**Background**

Our young company equips police and army bomb disposal teams. They need a six-wheeled, remotely driven robot with a heavy arm, a gripper and a raised camera, so that nobody has to walk up to a suspect object. The first robots go straight to working teams, who will maintain them in their own workshops. We plan 12 a year.

**Goals**

- Carry 50 kg at the arm's full forward reach, at least 1.2 m ahead of the front wheels; 15 kg at full reach to the side.
- Lift 250 kg close to the nose on level ground.
- Reach 3 m high and grasp objects 200 mm wide.
- Drive at 0.8 m/s, turn on the spot and climb a 25° slope with the arm empty.
- Work with 50 kg ahead on ground that slopes 10° sideways.
- Give the operator a view from 1.4 m above the ground while the arm works.
- Work for two hours on a charge, and recharge overnight from a 230 V household socket.

**Constraints**

- At most 950 mm wide with the arm straight ahead, and at most 500 kg, for lift doors and the vans' tail lifts.
- At least 100 mm of ground clearance.
- Control from 500 m, also where radio is jammed.
- The teams' disruptors sit on carriers with a 16 mm keyed spigot. They bring their own power and are fired by infrared. The robot must hold a carrier parallel to an aiming view.
- Rain, mud and 0 to 40 °C.
- A stop button on the robot must halt every movement. If power fails, the robot must stay where it is and hold its load.
- Wheels, batteries and traction drives must be exchangeable with hand tools.

---

**What the loads ask**

The tool point lies 2,375 mm from the shoulder (850 + 500 + 455 + 570). There 50 kg makes 490 N × 2.375 m = 1.17 kNm, and the arm's own weight adds about 0.8 kNm (estimate). Lifting 250 kg at 1.2 m from the shoulder makes 2.9 kNm, about 3.5 with the arm. That load case sizes the shoulder.

**Staying upright with a long arm**

1. *The turret stands 200 mm behind the middle axle, with the shoulder 78 mm further back.* A turret at the nose would reach further, but all of that reach would hang ahead of the front axle. Here the tool point still comes 1,369 mm ahead of the tyres. The payload's tipping moment is 50 kg × 1.57 m = 79 kg·m, against about 210 left from the robot's own weight (estimate).
2. *A moment limiter guards the side.* Abeam, 15 kg and the arm use about 65% of the tipping moment, but 50 kg would tip the robot. The hull's board reads cylinder strokes and pressures, slew angle and tilt, and stops any move past 75%.

**Six wheels, two motors**

3. *One 1.5 kW gearmotor drives each rear axle, and chains drive the other two.* A motor at every wheel would have to be as strong, since one wheel may carry its whole side. Four more at 19.8 kg, less chains and sprockets, would bring 450 kg to about 515, over the limit.
4. *Torque.* A 25° slope asks 4,415 N × sin 25° × 0.205 m / 2 = 191 Nm a side, against 290 rated. In a turn at a grip of 0.8, a side's wheels all spin at 362 Nm, under the 400 peak.
5. *Chains are 12B on 15 teeth.* At 400 Nm one pulls 400 / 0.0458 = 8.7 kN, about a third of its breaking load. An idler on a jack screw takes up wear.
6. *Each stub axle runs in two 6308 bearings 54 mm apart.* The front axle's inner one is loaded most: with all 400 Nm on that wheel, the chain gives 8.7 kN × 120 / 54 and the tyre's pull 2.0 kN × 74.5 / 54, together 22 kN of its 24 kN static rating. The hull's holes are 104 mm, so an axle comes out with its 99.6 mm sprocket on.

**A hull that opens**

7. *15 mm 6061 plates are screwed together.* A welded box would need its axle holes bored after welding, and a bent side could not be changed. The cross plates that go in after the sides have 0.15 mm of play a side, so they drop in between finished walls.
8. *Two 12 V, 110 Ah batteries stand in wells in the floor.* They slide forward and lift out through the lid.

**An arm that is strong and folds**

9. *Hydraulic cylinders drive four joints.* The 120 Nm electric joint used at the gripper would have to be about 30 times stronger at the shoulder. A 55 mm cylinder at 200 bar gives 47 kN.
10. *Hinged sections, no telescope.* A telescope would have to slide about 1.2 m to bring the load in, with the hoses of the joints beyond it following. At a hinge they pass beside the pin.
11. *Needed at full reach with 50 kg, against the least each joint gives anywhere in its range:*
    - shoulder 2.0 of 3.45 kNm
    - elbow 1.1 of 1.5 kNm
    - knuckle 0.65 of 1.0 kNm
    - wrist 0.32 of 0.5 kNm

    With the boom 30° up, as for 250 kg, the shoulder gives 5.5 kNm.
12. *Boom, forearm and jib are welded boxes with 10 mm 6061 sides.* At the boom's cylinder pin, 3.1 kNm on two sides 156 mm deep gives about 38 MPa; welded 6061 yields near 110. Ties across the belly close the boxes against twist from slewing.
13. *Hardened pins turn in PTFE-lined bushes.* In the arm, the shoulder cylinder's 20 mm pins load theirs most, with 47 kN / (2 × 20 × 10 mm) = 118 MPa. Such bushes bear about 140 in slow movement, and no greasing is needed.
14. *Slewing.* On a 10° side slope, payload and arm ask about 330 Nm. A self-locking worm motor gives 500 through a 17:72 gear pair under a sealed slewing ring. A slip ring carries power and signals.

**Holding the object**

15. *The gripper rolls on two taper bearings, with the jaw cylinder inside its shaft.* The gearmotor behind turns it through two dogs, so it carries no side load. Its 70 Nm holds 50 kg up to 143 mm off the axis.
16. *Cranks and idlers keep the jaws parallel and open them 248 mm.* The cylinder pulls 16.8 kN, which gives 2.2 kN at the shut pads.
17. *A split clamp beside the jib holds the 16 mm spigot, next to the aiming camera.* The robot has no firing line.

**Seeing, talking, stopping**

18. *A mast with 450 mm of travel carries the main camera.* A camera on the arm would lose its view whenever the arm moved. The lens reaches 1,548 mm.
19. *Radio, and 600 m of optical fibre on a powered reel.* The fibre can't be jammed.
20. *The stop button opens the main contactor.* Valves centre and brakes fall, while cameras and radio stay on. Load-holding valves, spring brakes and self-locking worm or screw drives hold every axis but the fibre reel without power.
21. *Two hoses and one cable run inside the arm from valve block to valve block.* At elbow and wrist the 6 mm cable bends to about 25 mm, so it is bought for flexing on four diameters.

**Making 12 a year**

Nothing here needs a mould.

- Hull plates: laser cut, milled to width, drilled and tapped.
- Arm and turret: laser-cut plates located by tabs, TIG welded, then bored in line.
- Wrist and finger links: laser-cut wear steel, with reamed holes.
- Axles, hubs, pins and roll shaft: turned and milled; the pins are ground and chromed.
- Slewing gear and pinion: turned and hobbed.
- Hand manifold and die blocks: milled.
- Mast: sawn aluminium profiles with a printed nylon guide.
- Reel cradle and charger case: stainless sheet, laser cut and folded.
- Bought: tyres, rims, bearings, chains, motors, cylinders, power pack, cameras, batteries, motor drivers and radio.
- Controller board: one varnished circuit board of our own, used in both hull and turret.

**Assembly and service**

1. Build the axles on the bench. Fit the middle and front ones to the sides, and screw the sides to floor and ends.
2. Lower in the gearmotors and push the rear axles into them from outside.
3. Add electronics, bulkheads, slip ring and slewing drive, with the hull's wiring.
4. Fit the rear deck with its mast, the main deck with its ring, then batteries, hatch and lid.
5. Bolt on the turret. Pin on boom, forearm, jib and hand, and lay hoses and cables from link to link.
6. Bleed, add the reel, close the covers and fit the wheels.

A gearmotor comes out upwards with its wheel, chain, axle, the rear deck and the sloping step plate off; the sides stay on.

**Check against the brief**

- 50 kg ahead and 15 kg abeam: met by torque and estimated balance; limiter to be tested.
- 250 kg close in: met by cylinders and balance (250 kg × 0.40 m = 100 kg·m, against about 210) with jib and hand hanging down; held level, the hand would ask 1.4 kNm of the wrist. Missed for smooth, thin loads: at a friction of 0.4 the shut pads hold 2 × 2.2 kN × 0.4, or 180 kg. Only above about 130 mm of thickness does friction hold 250 kg, and then without margin. Lifting clamps that hold by friction are built for twice their load, so before release the gripper must be changed to press 2 × 2.45 kN / (2 × 0.4) = 6.1 kN a pad, also when shut, and pass a lifting test.
- Reach ahead 1,369 mm, height about 3.4 m, opening 248 mm: met.
- Speed 0.89 m/s and slope torque: met. Turning on the spot: to be tested; it asks about 280 Nm, close to the rating.
- 10° side slope: slewing torque met; stability to be tested.
- Camera height 1,548 mm: met while the arm works ahead or to the side, but not up to 3 m. Missed over the tail, where the boom passes only with the mast down and the lens at 1,098 mm. The hood blocks the view above about 29°, and a gripper 3 m high is 1.45 m above the lens and at most 1.6 m away, so at 42° or more. Question to the buyer: may the robot turn round for work behind it, and the gripper's own camera guide high work? If not, mast and camera mount have to be laid out anew before release.
- Two hours: to be tested. Using 80% of 2.64 kWh allows 1.05 kW on average, less what AGM cells lose when emptied so fast; that has to be worked out from the maker's discharge table.
- Recharge: 110 Ah / 15 A = 7.3 h plus the final stage, whose length isn't known yet; a full charge has to be timed against the teams' night.
- Width 822 mm, clearance 132 mm: met. Mass 450 kg: met as estimated, to be weighed.
- 500 m control: met by fibre; radio range to be tested.
- Tool spigot: met by the clamp's keyed 16 mm bore beside the aiming camera.
- Stop and holding without power: laid out as in point 20, but not yet shown. The traction brakes must hold 191 Nm a side on the 25° slope, and this rating has to be agreed with their maker before release. How soon the unbraked reel runs down is to be tested.
- Rain, mud and temperature: to be tested.
- Exchange with hand tools: met; four nuts hold a wheel, and batteries and gearmotors are unscrewed and lifted out as described above.

The model has neither the stronger gripper nor a new mast layout yet: it still shows the gripper with 2.2 kN at the shut pads, and the mast and camera mount described above.

Weak spots still open: there is no suspension, so rough ground loads the wheels unevenly, and the limiter must be tried there too. The arm cable has no margin in its bend, and the first arm must be cycled to prove it; if the cable fails, elbow and wrist need wider bends or a thinner cable before release.

design.py (build123d, millimetres) builds the pieces and their assembly, and ends with product, the parts list, where each made piece names the folder of its shop programs. Its other words: bodies: what moves as one, the first standing still; joins: how the copies of a body hold; joints: a tree, each at 0 in the pose drawn; loops: pins that close a linkage; couples: gears, screws, belts and cables; rolls: how it runs on the floor; order: each copy with the way it comes from, and how far; show: about six seconds of the product at work; along: threaded on before the wire is fixed; yearly: how many are made in a year; spec: the ratings, loads, sizes and flows of such a product; drives: what moves each axis; tools: tool points with their payload; harnesses: wires and cables with their ends, holds and runs, cut to length; tolerances: datums, sizes and fits that matter, by piece. Part 1 of 6:

FILE: design.py
"""Six-wheeled bomb disposal robot: plate hull, turret, hydraulic arm of four sections, gripper and camera mast."""

import math
from collections import namedtuple
from contextlib import contextmanager

from build123d import *


# x points to the robot's right, y forward, z up. Each arm link has y along it and x along its pivot.
X, Y, Z = Vector(1, 0, 0), Vector(0, 1, 0), Vector(0, 0, 1)
SIDES = {1: "right", -1: "left"}
EDGE = 0.5  # lead-in on turned ends and bores

# Hull
HULL_HALF, WALL = 200, 15
INSIDE = HULL_HALF - WALL
CROSS_PLAY, LEAD_IN, CORNER_CLIP, SEAM = 0.15, 1, 3, 1.5  # plates that go down between the sides: play a side, chamfers below, sealant groove above
CROSS_HALF = INSIDE - CROSS_PLAY
TAIL, NOSE = -630, 660
BELLY = 132  # ground clearance
FLOOR = BELLY + WALL
DECK, DECK_REAR, DECK_FRONT = 470, -400, 79
REAR_DECK, REAR_DECK_T, REAR_DECK_FRONT = 520, 10, -457
GASKET_FREE, GASKET_T, GASKET_STOP, SILL = 3, 2, 8, 46  # closed-cell nitrile, squeezed a third down to steel spacers
REAR_TOP = REAR_DECK - REAR_DECK_T - GASKET_T
STEP_LENGTH = math.hypot(DECK_REAR - REAR_DECK_FRONT, REAR_TOP - DECK)
STEP_SLOPE = math.degrees(math.atan2(REAR_TOP - DECK, DECK_REAR - REAR_DECK_FRONT))
STEP_COVER = (2 * HULL_HALF, 68, 1.5)
LID_START, LID_LENGTH, LID_T, LID_SLOPE = 82, 593, 8, 12
LID_BLANKS = {"Cap screw M6x12": (142, 565), "Button screw M6x12": (80, 420)}  # in accessory threads
BULKHEAD_Y, BULKHEAD_FOOT, ARCH = (-392.5, 26), 280, (304, 130)  # the front one arches over the batteries
FLOOR_SCREWS, DECK_SCREWS, LID_SCREWS = range(-585, 586, 130), range(-390, 60, 62), range(26, 570, 135)
TAIL_SCREWS, NOSE_SCREWS, BULKHEAD_SCREWS, END_SCREWS = range(216, 497, 56), (180, 240, 300), (300, 344, 432), (-140, 0, 140)
REAR_DECK_SCREWS = (-150, -50, 40, 120), (-535, -495)  # along the tail, along each side
ACCESSORY_AT, ACCESSORY_SCREWS = (-516, 474), (77, 44)  # the lower pair of screws holds a torque block, the upper blanks two threads
SIDE_BLANKS = [(-604, 391), (-568, 368), (-432, 347), (-105, 440), (-92, 389), (-92, 373), (-50, 427), (-50, 387), (87, 415), (87, 387)]  # screws in the right side's accessory threads
TAIL_BLANKS, FRONT_BULKHEAD_SCREWS = [(172, 311), (136, 182), (167, 197)], (*BULKHEAD_SCREWS, 376, 404)
HATCH, HATCH_AT = (400, 174, 6), (-183, 365)  # in the left side, over the electronics
NAME_PLATE_AT, NAME_PLATE, NAME_PLATE_SCREWS = (-256, 388), (310, 56, 2), 288
TYPE_PLATE_AT, TYPE_PLATE = (245, 390), (80, 44)
TOW_EYE_X, TOW_EYE_Z = 165, 260
SERVICE_PORTS = [(57, 490), (84, 490)]
ISOLATOR_AT, ISOLATOR_NECK = (170, 392), 32  # on the left side
NOSE_CAMERA_Z, NOSE_CAMERA_D = 270, 24

# Wheels: z runs outward along the axle from the hull's outer face
TYRE_R, TYRE_MID, BEAD_R, BEAD_HALF, RIM_R = 205, 130, 101.5, 70, 111
KNOBS, KNOB_HEIGHT = 28, 7
AXLE_PITCH = 523.5  # leaves a new chain of 70 links its slack
AXLES = {"rear": -AXLE_PITCH, "middle": 0, "front": AXLE_PITCH}
STUD_PCD, HUB_FACE, RIM_DISC = 110, 135, 4
HOUSING_PCD, HOUSING_SPIGOT, HOUSING_FLANGE, HOUSING_END = 122, 104, 12, 79  # an axle comes out whole, with its sprocket
SEAT_IN, SEAT_OUT, HUB_BACK, HUB_FLANGE = -10, 67, 82, 14  # the bearings lie between the first two
Ring = namedtuple("Ring", "bore outside width")
AXLE_BEARING, AXLE_SEAL = Ring(40, 90, 23), Ring(50, 90, 8)
AXLE_D, GEARBOX_BORE = 38, 35  # sprocket and hub are pressed on, each over two keys
JOURNAL, HOUSING_BORE = AXLE_BEARING.bore + 0.01, AXLE_BEARING.outside - 0.02  # k5 and N7: both rings are tight, so the bearings have C3 clearance
HUB_SEAT, HUB_START, GEARBOX_SEAT = AXLE_D + 0.04, AXLE_D - 0.05, GEARBOX_BORE - 0.03  # r6, f7 and f7
SPACER_LENGTH, SPROCKET_SPACER, SPROCKET_LENGTH = SEAT_OUT - SEAT_IN - 2 * AXLE_BEARING.width, 15, 45
SPROCKET_END = SEAT_IN - SPROCKET_SPACER - SPROCKET_LENGTH
Key = namedtuple("Key", "width height sink")
KEY, SMALL_KEY = Key(10, 8, 5), Key(8, 7, 4)  # DIN 6885 B, which bear over their whole length
CHAIN_PITCH, ROLLER_D, SPROCKET_TEETH, TOOTH_W = 19.05, 12.07, 15, 11  # ISO 606 12B
IDLER_TEETH, IDLER_BEARING = 12, Ring(20, 47, 20.6)  # 3204, 12 kN static
SPROCKET_R, IDLER_R = (CHAIN_PITCH / 2 / math.sin(math.pi / teeth) for teeth in (SPROCKET_TEETH, IDLER_TEETH))
CHAIN_X = {"rear": HULL_HALF + SPROCKET_END + SPROCKET_LENGTH - TOOTH_W / 2, "front": HULL_HALF + SPROCKET_END + TOOTH_W / 2}
CHAIN_PLATE, SHUTTER = 16, (50, 96, 3)  # the shutter closes the tensioner's slot
TENSIONER_Z, TENSIONER_TRAVEL = TYRE_R + SPROCKET_R - IDLER_R, 36  # first under the upper run, then over it: 20 mm of wear
SLIDER, SLIDER_X, JACK_BLOCK, JACK_AT, JACK_SCREWS = (44, 30, 25), 8, (56, 20, 25), (18, -36), 36  # from the idler's axis
CHAIN_STRIP, CHAIN_STRIP_X, CHAIN_STRIP_SCREWS = (56, 860, 3), sum(CHAIN_X.values()) / 2, range(-400, 401, 200)  # the slack runs lie on it
# Turned pieces are lists of steps (diameter, from, to)
HOUSING = ([(HOUSING_SPIGOT - 0.06, -WALL, 0), (140, 0, HOUSING_FLANGE), (106, HOUSING_FLANGE, HOUSING_END)],
           [(78, -WALL, SEAT_IN), (HOUSING_BORE, SEAT_IN, SEAT_OUT), (93.5, SEAT_OUT, SEAT_OUT + 3.15), (HOUSING_BORE, SEAT_OUT + 3.15, HOUSING_END)])  # DIN 472 groove
AXLE = [(HUB_START, SPROCKET_END - 6, SPROCKET_END - 1.85), (36, SPROCKET_END - 1.85, SPROCKET_END), (HUB_SEAT, SPROCKET_END, SEAT_IN),  # DIN 471 groove
        (JOURNAL, SEAT_IN, SEAT_OUT), (AXLE_SEAL.bore, SEAT_OUT, HUB_BACK), (HUB_SEAT, HUB_BACK, HUB_FACE - 1)], []
DRIVE_AXLE = [(GEARBOX_SEAT, -191, SPROCKET_END - 6), *AXLE[0]], []
AXLE_KEYS, GEARBOX_KEY = [(SPROCKET_LENGTH, SPROCKET_END + SPROCKET_LENGTH / 2), (SPROCKET_LENGTH, 110.5)], [(100, -134)]  # length, middle
HUB = [(64, HUB_BACK, HUB_FACE - HUB_FLANGE), (134, HUB_FACE - HUB_FLANGE, HUB_FACE)], [(AXLE_D, HUB_BACK, HUB_FACE)]
SPACER = [(50, 0, SPACER_LENGTH)], [(AXLE_BEARING.bore + 0.2, 0, SPACER_LENGTH)]
SHORT_SPACER = [(50, 0, SPROCKET_SPACER)], [(AXLE_D + 0.2, 0, SPROCKET_SPACER)]
IDLER_COLLAR, POST_FOOT = INSIDE - SHUTTER[2] - CHAIN_X["rear"] - IDLER_BEARING.width / 2, CHAIN_X["rear"] - CHAIN_X["front"]
IDLER_END, IDLER_SEAT = IDLER_COLLAR + IDLER_BEARING.width, IDLER_BEARING.bore - 0.02
TENSIONER_STUB = [(28, 0, IDLER_COLLAR), (IDLER_SEAT, IDLER_COLLAR, IDLER_END), (19, IDLER_END, IDLER_END + 1.3), (IDLER_SEAT, IDLER_END + 1.3, 26)], []  # DIN 471 groove
TENSIONER_POST = [(46, 0, POST_FOOT), *[(d, POST_FOOT + start, POST_FOOT + end) for d, start, end in TENSIONER_STUB[0]]], []
MOTOR_STUDS, MOTOR_SOCKET = {side: (side * 20, 76, 172) for side in SIDES}, (0, 66, 150)
GEARMOTOR_X, GEARBOX_W, GEARBOX_PCD = 66, 116, 90
GEARBOX_GUIDE, GUIDE_SCREWS = (80, 15, 12), 50  # between the two gearboxes
TORQUE_AT, TORQUE_ARM_T, TORQUE_BLOCK = (ACCESSORY_AT[0], ACCESSORY_AT[1] - ACCESSORY_SCREWS[1] / 2), 8, (100, 25, 40)
TORQUE_BUSH = (30, 24)  # outside, and length of its inner sleeve

# Batteries and electronics
BATTERY, BATTERY_AT, BATTERY_STEP = (110, 510, 235), (65, 217), (50, 30)  # the usual front-terminal case for 19 inch racks at its largest, with its posts on a step
BATTERY_POSTS = {pole: (x, (BATTERY[1] - BATTERY_STEP[0]) / 2, BATTERY[2] - BATTERY_STEP[1]) for pole, x in (("+", -28), ("-", 28))}
BATTERY_NIPPLE, BATTERY_VENT, VENT_NIPPLE = (0, BATTERY[1] / 2 - BATTERY_STEP[0], 215), (150, 310), 10  # the cells' gas is piped out through the nose
WELL, WELL_R = (BATTERY[0] + 1, 678, 8), 8.5  # a battery slides forward in its well, and then lifts out past the sill
WELLS, BATTERY_FOOT = [(side * BATTERY_AT[0], BATTERY_AT[1] + (WELL[1] - BATTERY[1] - TAIL - NOSE) / 2) for side in SIDES], FLOOR - WELL[2]
BATTERY_BAR, BATTERY_BARS = (240, 30, 15), (170, 330)
CHOCK, CHOCK_SCREWS, CHOCK_TRAVEL = (200, 70), [(0, 20), (0, 50)], 8
TRAY, TRAY_Y, MOUNT_H = (248, 410, 5), -250, 10
TRAY_TOP = FLOOR + MOUNT_H + TRAY[2]
Unit = namedtuple("Unit", "at size studs sockets")  # a flanged box on the tray, with its terminals on top
UNITS = {
    "Traction driver": Unit((0, -395), (150, 100, 40), {"B+": (-15, 35), "B-": (-50, 35), "R1": (25, -10), "R2": (55, -10), "L1": (-25, -10), "L2": (-55, -10)}, {"right": (45, -38), "left": (-45, -38), "bus": (50, 35)}),
    "Power box": Unit((-62, -128), (92, 130, 60), {"IN+": (-28, -48), "IN-": (0, 50), "D+": (28, -48), "D-": (0, -48), "T+": (0, 0), "T-": (28, -16), "C-": (-28, -14)}, {"slew": (-28, 20), "logic": (28, 24)}),
    "Radio": Unit((62, -285), (92, 70, 35), {}, {"bus": (25, 15), "aerial": (-30, 15)}),
}
MAIN_STUDS = ("IN+", "IN-", "D+", "D-", "B+", "B-")  # M8; the others are M6
FUSE, FUSE_AT, FUSE_SCREWS = (80, 36, 20), (335, 362), 92  # under the lid, beside the plus post
FUSE_STUDS = {"in": (25.4, 8), "out": (-25.4, 8), "charge": (0, 5)}  # place, thread
BOARD, BOARD_HOLES, BOARD_AT, STANDOFF = (100, 110, 1.6), (90, 100), (60, -118), 10
BRIDGE_Z, BRIDGE = 300, (80, 12)
INSULATOR, SOCKET_H, TIE_MOUNT = 5, 4, (20, 6)
HULL_TIES = {
    1: {"nose": (470, 320), "waist": (150, 325), "minus": (215, 370), "ring": (-256, 388), "tail": (-470, 405)},
    -1: {"battery": (-200, 422), "charge": (-200, 396), "fuse": (130, 335), "aerial": (-455, 305)},
}
TURRET_TIE, MAST_TIE, ARCH_TIE = (-50, 720), (13, 750), 362

# Turret
TURRET_Y, SLEW = -200, -20
RING, RING_PCD, RING_BOLTS, RING_SPLIT = (300, 145, 50), (270, 175), 16, 223  # slewing ring
RING_TOP = DECK - WALL
HUB_BOTTOM, TURRET_FOOT, TURRET_FLOOR = RING_TOP - 2, DECK + 3, DECK + 18
TURRET_PILOT, ROTOR_SEAL, DECK_SEAL, LIP_GRIP = 60, (55, 7), 230, 1.2
DOWEL, DECK_DOWELS = (6, 16), 240  # dowels in ring and rear bulkhead hold the slewing gears' centres
RING_DOWELS, BULKHEAD_DOWELS = [(side * RING_PCD[0] / 2, 0) for side in SIDES], [(side * DECK_DOWELS / 2, BULKHEAD_Y[0] - TURRET_Y) for side in SIDES]
DOWEL_HOLES, DOWEL_SLOTS = zip(RING_DOWELS, BULKHEAD_DOWELS)  # under the deck, each pair has a reamed hole on the right and a slot on the left
DOWEL_SLOT, DOWEL_DEPTH = (4, DOWEL[0] + 0.04), DOWEL[1] / 2 + 1  # travel and width: the slot points at the hole, and takes up the pair's spacing
STATOR_Z, STATOR_FEET = BRIDGE_Z + BRIDGE[1] + MOUNT_H, (80, 56)  # the slip ring stands on rubber, and so follows the turret's axis
SLEW_HUB = [(144.9, -4, 0), (200, 0, 20), (TURRET_PILOT - 0.05, 20, 26)], [(ROTOR_SEAL[0], -4, ROTOR_SEAL[1] - 4), (46, ROTOR_SEAL[1] - 4, 26)]
SLEW_MODULE, SLEW_TEETH, SLEW_FACE = 3, (72, 17), 20
SLEW_PAD = SLEW_FACE + 3  # the gear bears on the ring with a pad, so the pinion's teeth pass 3 under the ring
SLEW_GEAR = [(SLEW_MODULE * (SLEW_TEETH[0] + 2), 0, SLEW_FACE), (200, SLEW_FACE, SLEW_PAD), (144.9, SLEW_PAD, SLEW_PAD + 4)], [(125, 0, SLEW_PAD + 4)]
PINION_SHAFT, WORM_BOX, PINION_KEY = 25, 85, [(63, -44)]  # the pinion is cut on a shaft that passes through the worm wheel
WORM_BOX_SCREWS = (52, 60)  # four M10 at 45 Nm, whose grip bears the pinion's thrust at stall
PINION_SEAT = PINION_SHAFT - 0.03
SLEW_PINION = [(PINION_SEAT, -90, -WORM_BOX - 1.3), (23.9, -WORM_BOX - 1.3, -WORM_BOX), (PINION_SEAT, -WORM_BOX, 0), (SLEW_MODULE * (SLEW_TEETH[1] + 2), 0, SLEW_FACE + 2)], []  # DIN 471 groove
SLEW_GEAR_Z = HUB_BOTTOM - RING[2] - SLEW_PAD
PINION_Y = TURRET_Y - SLEW_MODULE * sum(SLEW_TEETH) / 2
BACKLASH = 0.08  # of a module, on each wheel
ROOT_R = 0.47  # of a module, left by the hob's tips
TURRET_PCD, ROTOR_D, ROTOR_FLATS, ROTOR_TOP = 110, 42, 36, 498
PLATE, BACK_T, COVER_T = 10, 8, 3
TURRET_HALF, BOOM_HALF, FOREARM_HALF, JIB_HALF, HAND_HALF = 79.5, 67, 54.5, 42, 50
TAB, TAB_PLAY, TAB_PITCH = 24, 0.3, 210  # tabs in notches locate the plates for welding, and are dressed flush
TURRET_BACK, TURRET_TOE, TURRET_WAIST, TURRET_KINK, TURRET_NAPE = -100, 147, (43, 835), 760, (-150, 1005)
TURRET_CROWN = (-165, 1055)
TURRET_CHEEK = [(TURRET_BACK, TURRET_FLOOR), (TURRET_TOE, TURRET_FLOOR), TURRET_WAIST, (10, 993), (-22, 1055), TURRET_CROWN, (TURRET_CROWN[0], TURRET_NAPE[1]), TURRET_NAPE, (TURRET_BACK, TURRET_KINK)]
TURRET_WEBS = {"back": ((TURRET_BACK, TURRET_FLOOR), (TURRET_BACK, TURRET_KINK)), "nape": ((TURRET_BACK, TURRET_KINK), TURRET_NAPE), "crown": ((TURRET_CROWN[0], TURRET_NAPE[1]), TURRET_CROWN)}
TURRET_COVER = 316
ROOF, ROOF_AT, ROOF_SLOPE, ROOF_SCREWS = (2 * (TURRET_HALF - PLATE) - 0.4, 200, 8), (10, 639), 12, (-70, 0, 70)  # over the turret's electrics
SCUPPER = (106, 623)  # lets the roof's water out through the left cheek
PUMP_MOTOR, PUMP_TANK, PUMP_Z, PUMP_WINDOW = (-163, 538), (-163, 655), 575, (2, 595, 70, 94)
PUMP_STUDS, PUMP_SOCKET, PUMP_PORT = {"+": (-12, 42, -6), "-": (22, 42, -6)}, (5, 42, 12), (28, 22)
STOP_AT = (52, 555)
GAUGE, GAUGE_AT, GAUGE_TICKS, GAUGE_SWEEP = (44, 24), (45, -36, 90), 11, 270  # on the power pack: 0 to 250 bar
LAMP_FOOT, LAMP_OUT, LAMP_R = (-5, 575), 64, 52
CAMERA_FOOT = {1: (-50, 809), -1: (-55, 820)}
KEEPER, KEEPER_SCREWS = (76, 30, 3), 44

# Arm
SHOULDER = (-78, 1035)
BOOM_LENGTH, FOREARM_LENGTH, JIB_LENGTH = 850, 500, 455
BOOM_RISE, FOREARM_RISE, JIB_RISE, HAND_RISE = 50, 60, 25, 3
RANGE = {"shoulder": (-75, 25), "elbow": (-122, 8), "knuckle": (-55, 45), "wrist": (-50, 100)}
EAR = 42
BOOM_BELLY, FOREARM_BELLY = ((250, -123), (836, -110)), ((54, -106), (440, -91))
BOOM_SIDE = [(0, EAR), (-39, -15), (20, -108), *BOOM_BELLY, (858, -93), (868, -30), (BOOM_LENGTH, EAR)]
FOREARM_SIDE = [(0, EAR), (-28, -30), (20, -77), *FOREARM_BELLY, (522, -35), (FOREARM_LENGTH, EAR)]
JIB_RIDGE, JIB_BELLY = ((0, 38), (345, 79)), ((210, -66), (366, -50))
JIB_SIDE = [JIB_RIDGE[0], (-30, -22), (20, -92), (60, -96), (110, -78), *JIB_BELLY, (366, 70), JIB_RIDGE[1]]
BOOM_BACK, FOREARM_BACK, JIB_BACK = 820, 470, 185
BOOM_TIE, FOREARM_TIE, JIB_TIE = (0, 430), (22, 256), (75, 80)  # start along the belly, length: they close the links against twist
TIE_T, TIE_HORN, TIE_HOLLOW = 12, 7, 58  # in boom and forearm: the ends are hollowed to two horns, so that the welds run out softly
HAND_HOLE, HAND_HOLE_Y, LOCK_HOLE = (180, 88), -25, 13  # in the ties, for hose clamp, hose nuts and lock screws
BOOM_BLANKS = [(323, -52), (605, -52)]  # screws in accessory threads
BOOM_COVER, FOREARM_COVER = (4, 420), (92, 190)  # start along the belly, length
COVER_PITCH = 80
PIVOTS = {"Shoulder": (40, TURRET_HALF), "Elbow": (35, BOOM_HALF), "Knuckle": (30, FOREARM_HALF), "Wrist": (25, HAND_HALF)}  # pin diameters
PIN_KEY_ANGLE = {"Shoulder": -90, "Elbow": 180, "Knuckle": 180}  # the keys lie on the unloaded side of their forks
CAPS = {"Pivot cap": (50, 7, "M10x25"), "Wrist cap": (38, 6, "M8x16"), "Link cap": (26, 5, "M6x16"), "Hub cap": (46, 7, "M10x25")}  # diameter, height, screw
BUSH_PRESS, DOWEL_PRESS, CHROME_T = 0.04, 0.02, 0.02
PIN_PLAY, PIN_FIT = 0.04 + 2 * CHROME_T, 0.02 + 2 * CHROME_T  # in a bush and in a seat: pins are drawn without their hard chrome
Bush = namedtuple("Bush", "bore seat length flange")  # wrapped and PTFE-lined to ISO 3547, so they need no grease
BUSHES = {
    "Shoulder bush": Bush(40, 44, PLATE, 53), "Elbow bush": Bush(35, 39, PLATE, 47), "Knuckle bush": Bush(30, 34, PLATE, 42), "Wrist bush": Bush(25, 28, PLATE, 35),
    "Wrapped bush": Bush(20, 23, PLATE, 0), "Finger bush": Bush(12, 14, 8, 0), "Jaw bush": Bush(12.05, 14, 20, 0),
}
ROD_PIN, EYE_R, SPOT_FACE = 20, 18, 1
SHOULDER_ANCHOR, BOOM_CRANK = (5, 663), (112, -43)
TRUNNION, FOREARM_CRANK, JIB_CRANK = (-315, -48), (70, -60), (64, -60)  # from the pivot that the cylinder works
WRIST_ANCHOR = (135, 0)
TRUNNION_HEAD = (28, 1.5)
VALVE, PORT_X, NIPPLE = (60, 90, 30), 20, 16
PIPE_THREAD, PIPE_PITCH, PIPE_STUD = 9.73, 0.907, 8  # G1/8, ISO 228
BANJO, BANJO_INSET = (17, 12, 26), 12  # the eye: across, thick with its seals, reach of its tail
HOSE_D, HOSE_CLAMPS, REEL_LEAD_HOLE = 7, (235, 400), (550, 26)
BUS_D, LEAD_D = 6, 4.5  # the cable that feeds and links all units, and a camera's
GROMMET_D, HOSE_HOLE = 18, 25  # a G1/4 swivel nut, 21.9 over its corners, passes the larger
Grommet = namedtuple("Grommet", "hole bore places")  # in the roof
GROMMETS = {"Hose grommet": Grommet(HOSE_HOLE, HOSE_D, [(-PORT_X, -79), (PORT_X, -79)]), "Bus grommet": Grommet(GROMMET_D, BUS_D, [(0, -54)]), "Lead grommet": Grommet(GROMMET_D, LEAD_D, [(48, -56), (-48, -56)])}
HOSE_GROOVES, SADDLE_GROOVES = {-PORT_X: HOSE_D, 0: BUS_D, PORT_X: HOSE_D}, {0: BUS_D}
OIL_BAR, RAM_KN = 200, {"shoulder": 47, "elbow": 39, "knuckle": 21, "wrist": 15}  # main relief, and where each cylinder's port reliefs open

# Wrist linkage and truss plates, along the jib
GUIDE_PIVOT, KNEE, HAND_LUG = (JIB_LENGTH - 45, -30), (JIB_LENGTH + 18, 82), (60, 0)
LINK_T, LINK_SEAT = 8, 16
WRIST_CAP_GAP = 0.6  # the stub ends this far inside the truss plate, so the cap clamps a plate at the thin end of its tolerance too
WRIST_PIN = [(PIVOTS["Wrist"][0] - PIN_PLAY, -12, 0), (ROD_PIN - PIN_FIT, 0, LINK_T - WRIST_CAP_GAP)], []
GUIDE_X, COUPLER_X = HAND_HALF + 1, HAND_HALF + LINK_T + 2
KNEE_HALF = COUPLER_X + PLATE + 0.5
TRUSS = [(100, 32), (100, -66), (208, -72), (240, -56), (412, -52), (JIB_LENGTH + 12, -29), (JIB_LENGTH, 30), (372, 28), (362, 62)]
TRUSS_WINDOWS = [[(220, 6), (226, -36), (252, -12)], [(234, 11), (262, -5), (292, 18)], [(238, -40), (294, -39), (262, -19)], [(273, -11), (305, -29), (345, -20), (345, 22), (305, 18)], [(220, 25), (348, 38), (348, 50), (220, 36)]]
TRUSS_DOWEL, TRUSS_DOWELS = 10, [(168, 15), (346, -36)]  # they take the wrist cylinder's thrust; their holes are reamed through truss plate and jib together
TRUSS_SCREWS, CLAMP_SCREWS = [(195, 20), (195, -45), (325, -40)], [(114, -14), (138, -52)]
TOOL_CLAMP, TOOL_CLAMP_AT, TOOL_BORE, TOOL_SOCKET = (86, 78, 32), (110, -31), 16, (-20, -12)
TOOL_SLIT, TOOL_PINCH = (2, 45), -30  # width and depth of the slit, and the height of the screw across it
SIGHT_PLATE_T, AIM_CAMERA_AT = 6, (124, -104)

# Hand
HAND_END, HAND_BOTTOM, HAND_RIDGE = 328, -50, ((35, 82), (328, 57))
HAND_SIDE = [HAND_RIDGE[0], (38, 0), (42, HAND_BOTTOM), (HAND_END, HAND_BOTTOM), HAND_RIDGE[1]]
HAND_INSIDE, HAND_COVER = HAND_HALF - PLATE, (8, 286)
CHEEK_SCREWS = [(y, z) for y in (88, 126) for z in (-14, 12)]
HAND_SEAM, HAND_FLUTES = [(106, 67), (218, 46), (208, 30), (216, -4), (246, -39)], [[(231, 21), (257, -14)], [(254, 21), (280, -14)]]
HAND_GROOVES, GROOVE_DEPTH = [(2, HAND_SEAM), *[(4, flute) for flute in HAND_FLUTES]], 0.8  # width, line
HAND_FLOOR_START, HAND_FLOOR = 50, HAND_BOTTOM + PLATE
HAND_VENT, CAMERA_SOCKET, GRIPPER_CAMERA_Y = (-28, 124), (26, 160), 308
HAND_GASKET, HAND_GASKET_GAP = (2 * HAND_INSIDE, 12, 5), 3.5  # closed-cell nitrile under the cover, on manifold and roll block
ROLL_BLOCK, ROLL_BLOCK_TOP, GREASE_AT = (220, 316), 56, (287, 24)
RETAINER_T = HAND_END - ROLL_BLOCK[1]
ROLL_BEARING, ROLL_SPAN = Ring(50, 72, 15), 58  # two 32910, face to face
ROLL_SEAL, CAGE_ROOM = Ring(55, 65, 8), 4  # their shoulders too: the bearings allow 56 at most on the shaft and 62 to 67 in the housing
ROLL_BORE, ROLL_JOURNAL, COLLAR_SEAT = ROLL_BEARING.outside - 0.02, ROLL_BEARING.bore + 0.01, ROLL_BEARING.bore - 0.05  # N7, k5 and f7
ROLL_SHIM = 0.5  # chosen at assembly to set the taper bearings
ROLL_SEAT, COLLAR_END = ROLL_SPAN + ROLL_SHIM, -ROLL_SPAN - CAGE_ROOM - ROLL_SEAL.width
JAW_CYLINDER, JAW_ROD, JAW_NECK, JAW_SHOULDER = Ring(36, 42, 84), 15, (24, 16), 14  # a cartridge in the roll shaft, with an M24 x 1.5 neck
SHAFT_TAIL, SHAFT_NOSE = -82, 44
ROLL_SHAFT = ([(COLLAR_SEAT, SHAFT_TAIL, COLLAR_END - 2.15), (47, COLLAR_END - 2.15, COLLAR_END), (COLLAR_SEAT, COLLAR_END, -ROLL_SPAN), (ROLL_JOURNAL, -ROLL_SPAN, 0),  # DIN 471 groove
               (ROLL_SEAL.bore, 0, JAW_SHOULDER), (74, JAW_SHOULDER, SHAFT_NOSE)], [(JAW_CYLINDER.outside + 0.1, SHAFT_TAIL, JAW_SHOULDER), (JAW_NECK[0] - 2, JAW_SHOULDER, SHAFT_NOSE)])
ROLL_SPACER = [(58, 0, ROLL_SPAN - 2 * ROLL_BEARING.width)], [(ROLL_BEARING.bore + 0.2, 0, ROLL_SPAN - 2 * ROLL_BEARING.width)]
ROLL_COLLAR = [(ROLL_SEAL.bore, 0, CAGE_ROOM + ROLL_SEAL.width)], [(ROLL_BEARING.bore, 0, CAGE_ROOM + ROLL_SEAL.width)]
ROLL_CASE, ROLL_FLANGE, ROLL_PCD, ROLL_LEAD = Ring(18, 72, 83), (90, 22), 82, (29, -29, -22)  # a hollow-shaft joint module of gear size 20
ROLL_OUTPUT, OUTPUT_PILOT, OUTPUT_PCD = (58, 8), 30, 50
DOG, DOG_PLAY, COUPLING_T = (16, 8), 0.05, 6  # the slot in the shaft's tail: two dogs turn it, and pass on no side load
ROLL_COUPLING = [(63, 0, COUPLING_T), (ROLL_BEARING.bore, COUPLING_T, 13.5)], [(OUTPUT_PILOT, 0, COUPLING_T), (JAW_CYLINDER.outside, COUPLING_T, 13.5)]
RELIEF, RELIEF_R, RELIEF_Y = (46, 32, 5.5), 6.5, ROLL_BLOCK[0] - ROLL_FLANGE[1] / 2  # in sides and floor, for the module's flange

# The hand's manifold is its rear wall. x across, y up, z back from its front face
MANIFOLD_Y, MANIFOLD_T, MANIFOLD_TOP, CHEEK_EDGES, CHEEK_PLAY = 116, 32, 73, (-26, 24), 0.2
CHEEK_GROOVE = PLATE + 1  # clears the tips of the cheeks' screws
GRIP_VALVE, PAD_Z, PAD_PORTS, PAD_SCREWS = (40, 32, 50), 54, 6, (26.2, 23.8)  # the valve's pad, ISO 10372-01
UNION, UNION_SCREWS, SPINDLE_D = (25, 22), 36, 12
HAND_PORT, SENSOR_AT, JUNCTION_Z, JUNCTION_D, JUNCTION_SCREWS = (13, 22), (29, PAD_Z), -28, 16, 28
WAY_D, PAD_WAY_D, OPEN_WAY, SHUT_WAY, MAIN_WAY = 4.2, 3, 6, 14, 22  # the oil ways, and how deep each lies behind the front face
PLUG_D, PLUG_LENGTH = 5, 5.5  # each expander plug is set against the shoulder of its counterbore
PAD_WAYS = [(-PAD_PORTS, PAD_Z, OPEN_WAY), (PAD_PORTS, PAD_Z, SHUT_WAY), (0, PAD_Z + PAD_PORTS, MAIN_WAY), (0, PAD_Z - PAD_PORTS, MAIN_WAY)]  # A, B, P, T
CROSS_WAYS = [  # mouth, direction and depth; each mouth is plugged
    ((-PAD_PORTS, MANIFOLD_TOP, OPEN_WAY), -Y, MANIFOLD_TOP - 9),  # A to the union
    ((PAD_PORTS, MANIFOLD_TOP, SHUT_WAY), -Y, MANIFOLD_TOP - 9),  # B to the union
    ((HAND_INSIDE, PAD_Z, SHUT_WAY), -X, HAND_INSIDE - PAD_PORTS - 0.5),  # B to the sensor
    *[((side * HAND_INSIDE, PAD_Z - side * PAD_PORTS, MAIN_WAY), X * -side, HAND_INSIDE + 3) for side in SIDES],  # T and P
    *[((side * HAND_PORT[0], MANIFOLD_TOP, MAIN_WAY), -Y, MANIFOLD_TOP - HAND_PORT[1]) for side in SIDES],  # and on to their nipples
]

# Gripper: x across the jaws, y along the hand
PALM_START, PALM_Z, JAW_T = 340, 19, 20
CRANK_PIVOT, IDLER_OFFSET, FINGER, CRANK_ARM, FINGER_PIN = (54, 402), (31, -16), 105, 36, 12
DOWEL_SEAT, DOWEL_RUN = FINGER_PIN - DOWEL_PRESS, BUSHES["Jaw bush"].bore
FINGER_SHUT, FINGER_POSE, FINGER_OPEN = -14, -11, 70
FINGER_MID = (FINGER_SHUT + FINGER_OPEN) / 2
JAW_FACE, JAW_TIP = -28.6, 106
JAW_STROKE = 50  # of the cylinder: the pads meet 1.8 before its piston bottoms, so they squeeze cloth and wire too
FACE_PLATE, PAD, VEE = (72, 60, 10), (24, 60, 4), (18, 120)  # two rubber pads, with a V seat for pipes between them
JAW_BACK, PAD_SPAN, VEE_DEPTH = JAW_FACE + PAD[2] + FACE_PLATE[2], FACE_PLATE[0] - PAD[0], VEE[0] / 2 / math.tan(math.radians(VEE[1] / 2))
CROSSHEAD, DIE_BLOCK, DIE_R = (86, 34, 19), (18, 17), 3
CROSSHEAD_Y = CRANK_PIVOT[1] + CRANK_ARM * math.sin(math.radians(FINGER_POSE - FINGER_MID))
PALM_PIN = [(FINGER_PIN - PIN_PLAY, -59, -55.35), (9, -55.35, -54.2), (FINGER_PIN - PIN_PLAY, -54.2, 0), (18, 0, 6)], []
LINK_SPACER = [(18, 0, JAW_T)], [(12.2, 0, JAW_T)]

# Mast
MAST_AT, MAST_OUTER, MAST_INNER, MAST_BORE, MAST_PORTS = (160, -589), 56, 35, 40, 44
MAST_COLLAR, MAST_TOP, MAST_TAIL, MAST_RANGE = 1004, 1626, 760, (-430, 20)
SLEEVE_FLANGE, WIPER_T, WIPER_GRIP = 4, 2, 0.5  # the wiper keeps rain out of the hull
HEAD_OFFSET, HEAD_T, HOOD = (68, 117), 6, (150, 5, 56)
MAST_PLUG, HOOD_HOLE = 60, (16, 42, 225)  # the hole: diameter, height, bearing
MAST_WALL, PLUG_PLAY = 3, 0.3  # the plug goes into the tube's bore as extruded
ACTUATOR_OFFSET, ACTUATOR_TOP, ACTUATOR_LEAD = (-48, 54), 1180, (-30, 8)  # ahead of the mast
SLIPPER, SLIPPER_AT, SLIPPER_SCREWS = (30, 130, 8), (MAST_AT[0] - 6, 426), 94  # steadies the lowered tube
PAN_HEADING, TILT_Z = -145, 1528
MAST_GLAND, COIL_FOOT, COIL_HEAD, SADDLE_SCREWS = (119, -577), 990, -40, 26
AERIAL_AT, AERIAL_TOP = (-165, -548), 1012

# Fibre reel, on the boom
REEL_AT, REEL_R, REEL_HALF, REEL_T, REEL_CHEEK_X, REEL_PCD = (376, 192), 120, 50, 3, 60, 76
CRADLE, CRADLE_TOP, CRADLE_SKIRT, KNOBS_AT = (200, 578), 48, 14, [(272, -21), (510, -21)]
REEL_CHEEK = [(215, CRADLE_TOP), (486, CRADLE_TOP), (488, 117), (425, 117), (412, 165), (388, 243), (227, 254), (224, 219), (283, 191), (297, 143), (343, 148), (338, 117), (215, 114)]
REEL_BARS = [(238, 237), (229, 100), (475, 100)]
REEL_CORE = [(60, -REEL_HALF, REEL_HALF)], [(16, -REEL_HALF, REEL_HALF)]
REEL_BAR = [(12, -REEL_CHEEK_X, REEL_CHEEK_X)], []
FIBRE_SLOT = (28, 8)  # travel and width: the fibre's inner end passes through it to the rotary joint
LEVEL_WIND_Y, LEVEL_WIND_STROKE, FIBRE_EYE_Z = 255, 48, 64  # the eye lays the fibre to and fro
SLIDE, SLIDE_SCREWS, CARRIAGE, EYE_OFFSET = (160, 28, 26), 80, 26, 9  # it passes through the left cheek
STEPPER = (28, 32, 18)  # NEMA 11: across, motor's length, driver's length
SLIP_ON = 0.6  # a side, between cradle and boom and between bracket and charger; the hand screws draw it up

# Charger box, from the middle of its underside
BOX, BOX_AT, BOX_T, BRACKET_T = (218, 200, 162), (-37, -736, 268), 2, 3
TIE_BAR, TIE_BARS, STAY_AT = 12, [(-92, 150), (92, 150), (-92, 16), (92, 44)], (24, -28)
BRACKET_BACK, BRACKET_HALF, PEG_SLOT = TAIL - BOX_AT[1], BOX[0] / 2 + SLIP_ON, 10.4
CATCH, CATCH_X = (44, TIE_BAR, TIE_BAR), -20  # the box slides in under it
BRACKET_SIDE = [(BRACKET_BACK, -73), (BRACKET_BACK, 62), (62, 62), (46, 28), (-102, 28), (-102, 2), (14, -46), (84, -73)]
CORD_BAR_Z, CORD_BAR_W, CORD_BAR_Y, CORD_BAR_SCREW, CORD_CLEATS = 44, 16, -128, -72, (-82, 62)
DISPLAY_AT, DISPLAY_CUT, BUTTONS, BUTTON_D = (-72, 32), (36, 84), [(-70, -72), (-84, -42), (-56, -38)], 16
OUTLET_AT, OUTLET_D, OUTLET_SCREWS, MAINS_GLAND = (13, 112), 46, 43, (-25, -72)
DOCK_AT, DOCK_D, DOCK_NOSE = (37, 100), 20, 14  # the box plugs itself into the hull as it slides home
BREAKER_AT, BREAKER, BREAKER_COVER = (-64, 113), (34, 42, 70), (46, 58, 3)
HANDLE_SPAN, RING_HOLE, PULL_RING_R = 120, (2, -30), 20
MODULE, MODULE_Y, EARTH_AT = (180, 120, 60), 22, (55, -68)
MAINS_PLUG_AT = (-100, -786, 18.5)

# Screws are stainless A4-80. Threads are set with medium threadlocker, which also seals them; nuts have a nylon ring
PITCH = {3: 0.5, 4: 0.7, 5: 0.8, 6: 1, 8: 1.25, 10: 1.5, 12: 1.75}
GLAND_PITCH = 1.5  # of glands, vents and sockets, EN 60423
CLEARANCE = {3: 3.4, 4: 4.5, 5: 5.5, 6: 6.6, 8: 9, 10: 11, 12: 13.5}
SCREW_STANDARD = {"Cap screw": "ISO4762", "Button screw": "ISO7380", "Flat screw": "ISO10642", "Hexagon screw": "ISO4017", "Stud": "ROD"}
CAP_HEAD = {3: (5.5, 2.5), 4: (7, 3), 5: (8.5, 4), 6: (10, 5), 8: (13, 6), 10: (16, 8), 12: (18, 10)}  # across, key
BUTTON_HEAD = {3: (5.7, 2), 4: (7.6, 2.5), 5: (9.5, 3), 6: (10.5, 4), 8: (14, 5), 10: (17.5, 6), 12: (21, 8)}
NUT = {5: (8, 4.7, 6.2), 8: (13, 6.8, 9.2), 10: (16, 8.4, 11.4)}  # across flats, hexagon, with the nylon ring
SINK = 2.24  # ISO 10642 head, in diameters


# Frames


def polar(r, angle):
    return r * math.cos(math.radians(angle)), r * math.sin(math.radians(angle))


def plus(a, b):
    return a[0] + b[0], a[1] + b[1]


def minus(a, b):
    return a[0] - b[0], a[1] - b[1]


def bearing_of(a, b):
    return math.degrees(math.atan2(b[1] - a[1], b[0] - a[0]))


def swung(point, angle):
    return polar(math.hypot(*point), bearing_of((0, 0), point) + angle)


def circle_of(count, pcd, start=0, about=(0, 0)):
    return [plus(about, polar(pcd / 2, start + 360 * k / count)) for k in range(count)]


def corners_of(w, h, about=(0, 0)):
    return [plus(about, (i * w / 2, j * h / 2)) for i in (-1, 1) for j in (-1, 1)]


def spot(frame, point=(0, 0, 0)):
    return list((frame * Pos(*point)).position)


def heading(frame, way):
    return (frame * Pos(*way)).position - frame.position


def along(frame, a, b):
    """A frame at a whose y runs to b, both given as (y, z)."""
    return frame * Pos(0, *a) * Rot(bearing_of(a, b), 0, 0)


def flank(frame, x, at=(0, 0)):
    """The seat of a side plate: its x and y are the link's y and z, and it grows toward +x."""
    return frame * Location(Plane((x, *at), x_dir=Y, z_dir=X))


def outward(frame, side, x, at=(0, 0)):
    """A seat on the right or left face of a link, with z pointing out of it."""
    return frame * Location(Plane((side * x, *at), x_dir=Y, z_dir=X * side))


def athwart(frame, y, at=(0, 0), way=-1):
    """A seat across a link, with z pointing to the rear (or forward)."""
    return frame * Location(Plane((at[0], y, at[1]), x_dir=X, z_dir=Y * way))


def pair(frame, inner, thickness, at=(0, 0)):
    return {1: flank(frame, inner, at), -1: flank(frame, -inner - thickness, at)}


WORLD = Location()
LID = Pos(0, LID_START, DECK) * Rot(-LID_SLOPE, 0, 0)
STEP = Pos(0, REAR_DECK_FRONT, REAR_TOP) * Rot(-STEP_SLOPE, 0, 0)
CENTRE = Pos(0, TURRET_Y, 0)
TURRET = CENTRE * Rot(0, 0, SLEW)
BOOM = TURRET * Pos(0, *SHOULDER) * Rot(BOOM_RISE, 0, 0)
FOREARM = BOOM * Pos(0, BOOM_LENGTH, 0) * Rot(FOREARM_RISE - BOOM_RISE, 0, 0)
JIB = FOREARM * Pos(0, FOREARM_LENGTH, 0) * Rot(JIB_RISE - FOREARM_RISE, 0, 0)
HAND = JIB * Pos(0, JIB_LENGTH, 0) * Rot(HAND_RISE - JIB_RISE, 0, 0)
MAST = Pos(*MAST_AT, 0)
PAN = MAST * Pos(*HEAD_OFFSET, 0) * Rot(0, 0, PAN_HEADING)
CHARGER = Pos(*BOX_AT)
ROOF_TOP = TURRET * Pos(ROOF[0] / 2 + PLATE - TURRET_HALF, *ROOF_AT) * Rot(-ROOF_SLOPE, 0, 0)
LEVEL_WIND = BOOM * Pos(0, LEVEL_WIND_Y, CRADLE_TOP)
MANIFOLD = athwart(HAND, MANIFOLD_Y)


def lid_seat(y):
    """Height of the hull's sloping edge under the lid's gasket."""
    return DECK - (LID_T + GASKET_T) / math.cos(math.radians(LID_SLOPE)) - (y - LID_START) * math.tan(math.radians(LID_SLOPE))


def hand_lug(pitch):
    return plus((JIB_LENGTH, 0), swung(HAND_LUG, HAND_RISE - JIB_RISE + pitch))


def knee(pitch):
    """Where guide link and coupler meet, at that pitch of the wrist."""
    guide, coupler, span = math.dist(GUIDE_PIVOT, KNEE), math.dist(hand_lug(0), KNEE), math.dist(GUIDE_PIVOT, hand_lug(pitch))
    spread = math.degrees(math.acos((guide**2 + span**2 - coupler**2) / (2 * guide * span)))
    return plus(GUIDE_PIVOT, polar(guide, bearing_of(GUIDE_PIVOT, hand_lug(pitch)) + spread))

class Ram:
    """A hydraulic cylinder between an anchor on one link and an eye that the joint swings. Its stroke is the joint's range."""

    def __init__(self, joint, frame, anchor, eye, bore, rod, anchor_half, eye_half, valve_y, valve_side=1, eye_r=EYE_R, trunnion=False):
        self.frame, self.bore, self.rod, self.radius = along(frame, anchor, eye(0)), bore, rod, bore * 0.6
        self.anchor_half, self.eye_half, self.eye_r, self.trunnion = anchor_half - PLATE - 1, eye_half - PLATE - 1, eye_r, trunnion
        self.valve_y, self.valve_side = valve_y, valve_side
        self.port_z = valve_side * (self.radius + VALVE[2] / 2)
        self.length = math.dist(anchor, eye(0))
        self.shut, self.open = sorted(math.dist(anchor, eye(end)) for end in RANGE[joint])
        self.front = math.floor(self.shut) - eye_r - 4
        self.socket, self.lock_x = self.anchor_half - bore / 2 - 4, self.anchor_half - 10  # a trunnion pin's depth, and its cross screw
        levers = [abs(math.dist(anchor, eye(a + 1)) - math.dist(anchor, eye(a))) / math.radians(1) for a in range(*RANGE[joint])]
        self.torques = [50 * math.floor(RAM_KN[joint] * lever / 50) for lever in (min(levers), max(levers))]


GLAND, PISTON, END_CAP = 28, 25, 15  # lengths inside a cylinder
RAMS = {
    "shoulder": Ram("shoulder", TURRET, SHOULDER_ANCHOR, lambda a: plus(SHOULDER, swung(BOOM_CRANK, BOOM_RISE + a)), 55, 25, TURRET_HALF, BOOM_HALF, 120),
    "elbow": Ram("elbow", BOOM, plus((BOOM_LENGTH, 0), TRUNNION), lambda a: plus((BOOM_LENGTH, 0), swung(FOREARM_CRANK, FOREARM_RISE - BOOM_RISE + a)), 50, 25, BOOM_HALF, FOREARM_HALF, 15, trunnion=True),
    "knuckle": Ram("knuckle", FOREARM, plus((FOREARM_LENGTH, 0), TRUNNION), lambda a: plus((FOREARM_LENGTH, 0), swung(JIB_CRANK, JIB_RISE - FOREARM_RISE + a)), 40, 22, FOREARM_HALF, JIB_HALF, 25, trunnion=True),
    "wrist": Ram("wrist", JIB, WRIST_ANCHOR, knee, 40, 20, JIB_HALF, GUIDE_X + PLATE, 45, valve_side=-1, eye_r=23),
}


# Where each copy sits, what it moves with, and the order in which it is fitted

SEATS, BODIES, JOINS, ORDER, BORES = {}, {"hull": []}, [], [], {}
BENCHES = [ORDER]
Bore = namedtuple("Bore", "mouth kind d depth pitch")  # a screw's or dowel's hole, in its piece's coordinates: "clear", "sunk", "tapped" or "reamed"


def seat_of(copy):
    piece, _, number = copy.rpartition("-")
    return SEATS[piece][int(number) - 1]


def put(piece, body, seat):
    SEATS.setdefault(piece, []).append(seat)
    BODIES.setdefault(body, []).append(f"{piece}-{len(SEATS[piece])}")
    return BODIES[body][-1]


def step(copies, way, travel):
    BENCHES[-1].append({"put": list(copies), "from": list(way), "travel": travel})


def fit(piece, body, seat, travel=60, way=None, join=None):
    """One copy, brought in along its own z unless another way is given."""
    copy = put(piece, body, seat)
    step([copy], way or heading(seat, Z), travel)
    if join:
        JOINS.extend([copy, other, join[0]] for other in join[1:])
    return copy


def fit_unit(parts, way, travel):
    """The fixed and moving parts of a bought unit, which go in together."""
    copies = [put(*part) for part in parts]
    step(copies, way, travel)
    return copies


@contextmanager
def bench(name, way, travel):
    """A sub-assembly that is built aside and then brought in."""
    BENCHES.append([])
    yield
    steps = BENCHES.pop()
    BENCHES[-1].append({"group": name, "steps": steps})
    step(["@" + name], way, travel)


def note_bore(copy, mouth, kind, d, depth, pitch=None):
    own, known = seat_of(copy).inverse() * mouth, BORES.setdefault(copy.rpartition("-")[0], {})
    known.setdefault(tuple(round(v, 2) for v in spot(own, (0, 0, -depth / 2))), Bore(own, kind, d, depth, pitch or PITCH[d]))


def bores_of(piece):
    return list(BORES.get(piece, {}).values())


def screw_size(screw):
    kind, _, size = screw.rpartition(" M")
    return kind, *map(int, size.split("x"))


def screws(screw, body, face, points, through, into, thickness=None):
    """Like screws at points of a face. through: (copy, thickness) in turn; into: the copy that is tapped, right through if its thickness is given."""
    kind, d, length = screw_size(screw)
    seats = [face * Pos(*point) for point in points]
    for seat in seats:
        grip = 0
        for copy, t in through:
            note_bore(copy, seat * Pos(0, 0, -grip), "sunk" if kind == "Flat screw" and not grip else "clear", d, t)
            grip += t
        if into:
            note_bore(into, seat * Pos(0, 0, -grip), "tapped through" if thickness else "tapped", d, thickness or math.ceil(length - grip + 2 * PITCH[d]))
    copies = [put(screw, body, seat) for seat in seats]
    step(copies, heading(face, Z), length + 5)
    return copies


def cap(piece, body, seat, pin, gap=0):
    _, height, size = CAPS[piece]
    copy = fit(piece, body, seat, 20)
    screws(f"Flat screw {size}", body, seat * Pos(0, 0, height), [(0, 0)], [(copy, height + gap)], pin)


def bearing(size, seat, housing, fixed, turning, travel):
    rings = fit_unit([(f"Bearing {size} outer", fixed, seat), (f"Bearing {size} inner", turning, seat)], heading(seat, Z), travel)
    JOINS.append([rings[0], housing, "press"])
    return rings[1]


def fitting(piece, body, seat, into, thickness, d=12):
    """A gland, vent or socket that screws through a plate."""
    note_bore(into, seat, "tapped through", d, thickness, GLAND_PITCH)
    return fit(piece, body, seat, 35)


def dowels(face, points, pressed):
    """Dowels that stand half out of a face, into the deck that comes onto it."""
    for at in points:
        note_bore(pressed, face * Pos(*at), "reamed", DOWEL[0], DOWEL[1] / 2)
        fit("Deck dowel", "hull", face * Pos(*at, -DOWEL[1] / 2), 20, join=("glue", pressed))  # with retaining compound


def key_bed(middle, d, key):
    return Plane((d / 2 - key.sink, 0, middle), x_dir=Z, z_dir=X)


def keys(body, shaft, places, d, key=KEY):
    for length, middle in places:
        copy = put(f"Key {length}", body, shaft * Location(key_bed(middle, d, key)))
        BENCHES[-1].append({"put": [copy], "path": [list(heading(shaft, X * (key.sink + 1))), list(heading(shaft, Z * math.copysign(length, middle)))]})


def wheel_frame(side, axle):
    return outward(WORLD, side, HULL_HALF, (AXLES[axle], TYRE_R))


def axle_frame(side, axle):
    """The axle is turned a quarter of a tooth, so that the chain's rollers lie in its sprockets."""
    return wheel_frame(side, axle) * Rot(0, 0, 90 / SPROCKET_TEETH * (1 if axle == "middle" else -1))


def fit_wheel_unit(side, axle, wall):
    """The axle is built on the bench, and goes in through the wall with its sprocket on."""
    fixed, turning, body = wheel_frame(side, axle), axle_frame(side, axle), f"{SIDES[side]} {axle} wheel"
    with bench(f"{SIDES[side]} {axle} axle", X * side, 200):
        housing = fit("Axle housing", "hull", fixed)
        inner = bearing(6308, fixed * Pos(0, 0, SEAT_IN), housing, "hull", body, 100)
        fit("Bearing spacer", body, fixed * Pos(0, 0, SEAT_IN + AXLE_BEARING.width), 80)
        outer = bearing(6308, fixed * Pos(0, 0, SEAT_OUT - AXLE_BEARING.width), housing, "hull", body, 40)
        fit("Bore circlip", "hull", fixed * Pos(0, 0, SEAT_OUT), 20, join=("snap", housing))
        fit("Axle seal", "hull", fixed * Pos(0, 0, HOUSING_END - AXLE_SEAL.width), 20, join=("press", housing))
        shaft = fit("Drive axle" if axle == "rear" else "Axle", body, turning, 280, join=("press", inner, outer))
        fit("Sprocket spacer", body, turning * Pos(0, 0, SEAT_IN - SPROCKET_SPACER), 190, X * -side)
        for turn in (0, 180):
            keys(body, turning * Rot(0, 0, turn), AXLE_KEYS, AXLE_D)
        seat = turning * Pos(0, 0, SPROCKET_END + SPROCKET_LENGTH / 2) * Rot(180 * (axle == "rear"), 0, 0)
        SPROCKETS[side, axle] = fit("Double sprocket" if axle == "middle" else "Sprocket", body, seat, 175, X * -side, ("press", shaft))
        fit("Shaft circlip", body, turning * Pos(0, 0, SPROCKET_END - 1.75), 130, X * -side, ("snap", shaft))
        if axle == "rear":
            keys(body, turning, GEARBOX_KEY, GEARBOX_BORE)
    screws("Cap screw M8x25", "hull", fixed * Pos(0, 0, HOUSING_FLANGE), circle_of(6, HOUSING_PCD), [(housing, HOUSING_FLANGE)], wall, WALL)
    HUBS[side, axle] = fit("Wheel hub", body, turning, join=("press", shaft))  # drawn on by the thread in the axle's end
    cap("Hub cap", body, turning * Pos(0, 0, HUB_FACE), shaft, gap=1)


def chain_frame(side, axle):
    return outward(WORLD, side, CHAIN_X[axle], (AXLES[axle] / 2, TYRE_R)) * Rot(180 * (axle == "front"), 0, 0)


def fit_chain(side, axle):
    CHAINS[side, axle] = put("Chain", "hull", chain_frame(side, axle))
    BENCHES[-1].append({"put": [CHAINS[side, axle]], "in_place": "wound"})


def fit_tensioner(side, axle):
    """An idler sprocket on a post that slides in a slot of the wall. A jack screw sets it and holds it both ways, and an M12 screw clamps it"""
    at, body, up = (AXLES[axle] / 2, TENSIONER_Z), f"{SIDES[side]} {axle} chain idler", side if axle == "rear" else -side
    inner, outer = outward(WORLD, -side, -INSIDE, at), outward(WORLD, side, HULL_HALF, at) * Rot(0, 0, 90 - 90 * side)
    with bench(f"{SIDES[side]} {axle} jack", X * side, 40):
        jack = fit("Jack block", "hull", outer * Pos(*JACK_AT))
        head = athwart(seat_of(jack), -JACK_BLOCK[1] / 2, (0, JACK_BLOCK[2] / 2))
        screws("Hexagon screw M8x80", "hull", head, [(0, 0)], [(jack, JACK_BLOCK[1])], None)
        fit("Nut M8", "hull", head * Rot(180, 0, 0) * Pos(0, 0, JACK_BLOCK[1]), 65)
        slider = fit("Tensioner slider", "hull", outer * Pos(SLIDER_X, 0), way=Z)
        note_bore(slider, athwart(outer, -SLIDER[1] / 2, (JACK_AT[0], SLIDER[2] / 2)), "tapped through", 8, SLIDER[1])
    screws("Cap screw M8x35", "hull", seat_of(jack) * Pos(0, 0, JACK_BLOCK[2]), circle_of(2, JACK_SCREWS), [(jack, JACK_BLOCK[2])], f"Hull side {SIDES[side]}-1", WALL)
    shutter = fit("Tensioner shutter", "hull", inner, 30)
    with bench(body, X * -side, 70):
        post = fit("Tensioner stub" if axle == "rear" else "Tensioner post", "hull", inner * Pos(0, 0, SHUTTER[2]))
        meshed = chain_frame(side, axle) * Pos(0, up * (SPROCKET_R - IDLER_R)) * Rot(0, 0, 90 * up - 90 / IDLER_TEETH)
        _, IDLERS[side, axle] = fit_unit([("Idler bearing", "hull", meshed), ("Idler sprocket", body, meshed)], X * -side, 30)
        fit("Idler circlip", "hull", outward(WORLD, -side, IDLER_BEARING.width / 2 - CHAIN_X[axle], at), 10, join=("snap", post))
    through = TENSIONER_STUB[0][-1][2] if axle == "rear" else None
    screws("Cap screw M12x60", "hull", outer * Pos(0, 0, SLIDER[2]), [(0, 0)], [(slider, SLIDER[2] + WALL), (shutter, SHUTTER[2])], post, through)


def fit_gearmotor(side, wall):
    """It goes down into the hull, and the rear axle is pushed into it from outside. It rides on the axle between its shoulder and the
    guide on the floor, and only a rubber-bushed arm keeps it from turning"""
    sleeve, centre = axle_frame(side, "rear") * Pos(0, 0, GEARMOTOR_X - HULL_HALF), (AXLES["rear"], TYRE_R)
    with bench(f"{SIDES[side]} gearmotor", Z, 380):
        GEARMOTORS[side] = fit_unit([("Traction gearmotor", "hull", Pos(side * GEARMOTOR_X, *centre)), ("Traction output", f"{SIDES[side]} rear wheel", sleeve)], Z, 80)
        with bench(f"{SIDES[side]} torque arm", X * side, 40):
            arm = fit("Torque arm", "hull", pair(WORLD, GEARMOTOR_X + GEARBOX_W / 2, TORQUE_ARM_T, centre)[side])
            anchor = outward(WORLD, -side, -INSIDE, TORQUE_AT)
            bush = fit("Torque bush", "hull", anchor * Pos(0, 0, TORQUE_BLOCK[2]), 30, X * side, ("press", arm))
            stay = fit("Torque block", "hull", anchor, 30, X * side)
            screws("Button screw M10x40", "hull", seat_of(bush) * Pos(0, 0, TORQUE_BUSH[1]), [(0, 0)], [(bush, TORQUE_BUSH[1])], stay)
        face = outward(WORLD, side, GEARMOTOR_X + GEARBOX_W / 2 + TORQUE_ARM_T, centre)
        screws("Button screw M10x25", "hull", face, circle_of(4, GEARBOX_PCD, 45), [(arm, TORQUE_ARM_T)], GEARMOTORS[side][0])  # 38 Nm
    screws("Button screw M8x30", "hull", outward(WORLD, side, HULL_HALF, TORQUE_AT), circle_of(2, ACCESSORY_SCREWS[0]), [(wall, WALL)], stay)


def fit_name_plate(face, carrier, thickness):
    plate = fit("Name plate", "hull", face)
    screws("Button screw M4x8", "hull", face * Pos(0, 0, NAME_PLATE[2]), circle_of(2, NAME_PLATE_SCREWS), [(plate, NAME_PLATE[2])], carrier, thickness)


def fit_hull_side(side):
    face = outward(WORLD, side, HULL_HALF)
    with bench(f"{SIDES[side]} side", X * side, 220):
        wall = fit(f"Hull side {SIDES[side]}", "hull", pair(WORLD, INSIDE, WALL)[side])
        for axle in ("middle", "front"):
            fit_wheel_unit(side, axle, wall)
        for axle in CHAIN_X:
            fit_tensioner(side, axle)
        fit_chain(side, "front")
        screws("Button screw M8x12", "hull", outward(WORLD, side, HULL_HALF, plus(TORQUE_AT, (0, ACCESSORY_SCREWS[1]))), circle_of(2, ACCESSORY_SCREWS[0]), [], wall, WALL)
        for name, at in HULL_TIES[side].items():
            TIES[name] = fit("Tie mount", "hull", outward(WORLD, -side, -INSIDE, at), 20, join=("glue", wall))
        if side > 0:
            fit_name_plate(face * Pos(*NAME_PLATE_AT), wall, WALL)
            fit("Type plate", "hull", face * Pos(*TYPE_PLATE_AT), join=("glue", wall))
            screws("Button screw M6x12", "hull", face, SIDE_BLANKS, [], wall, WALL)
        else:
            switch = fit("Isolator", "hull", outward(WORLD, side, INSIDE, ISOLATOR_AT), 50, X)
            screws("Button screw M5x25", "hull", outward(WORLD, side, HULL_HALF, ISOLATOR_AT), circle_of(2, 48), [(wall, WALL)], switch)
            seat = outward(WORLD, -side, -INSIDE, FUSE_AT)
            fuse = fit("Main fuse", "hull", seat, 20)
            screws("Button screw M4x8", "hull", seat * Pos(0, 0, 3), circle_of(2, FUSE_SCREWS), [(fuse, 3)], wall)
    return wall
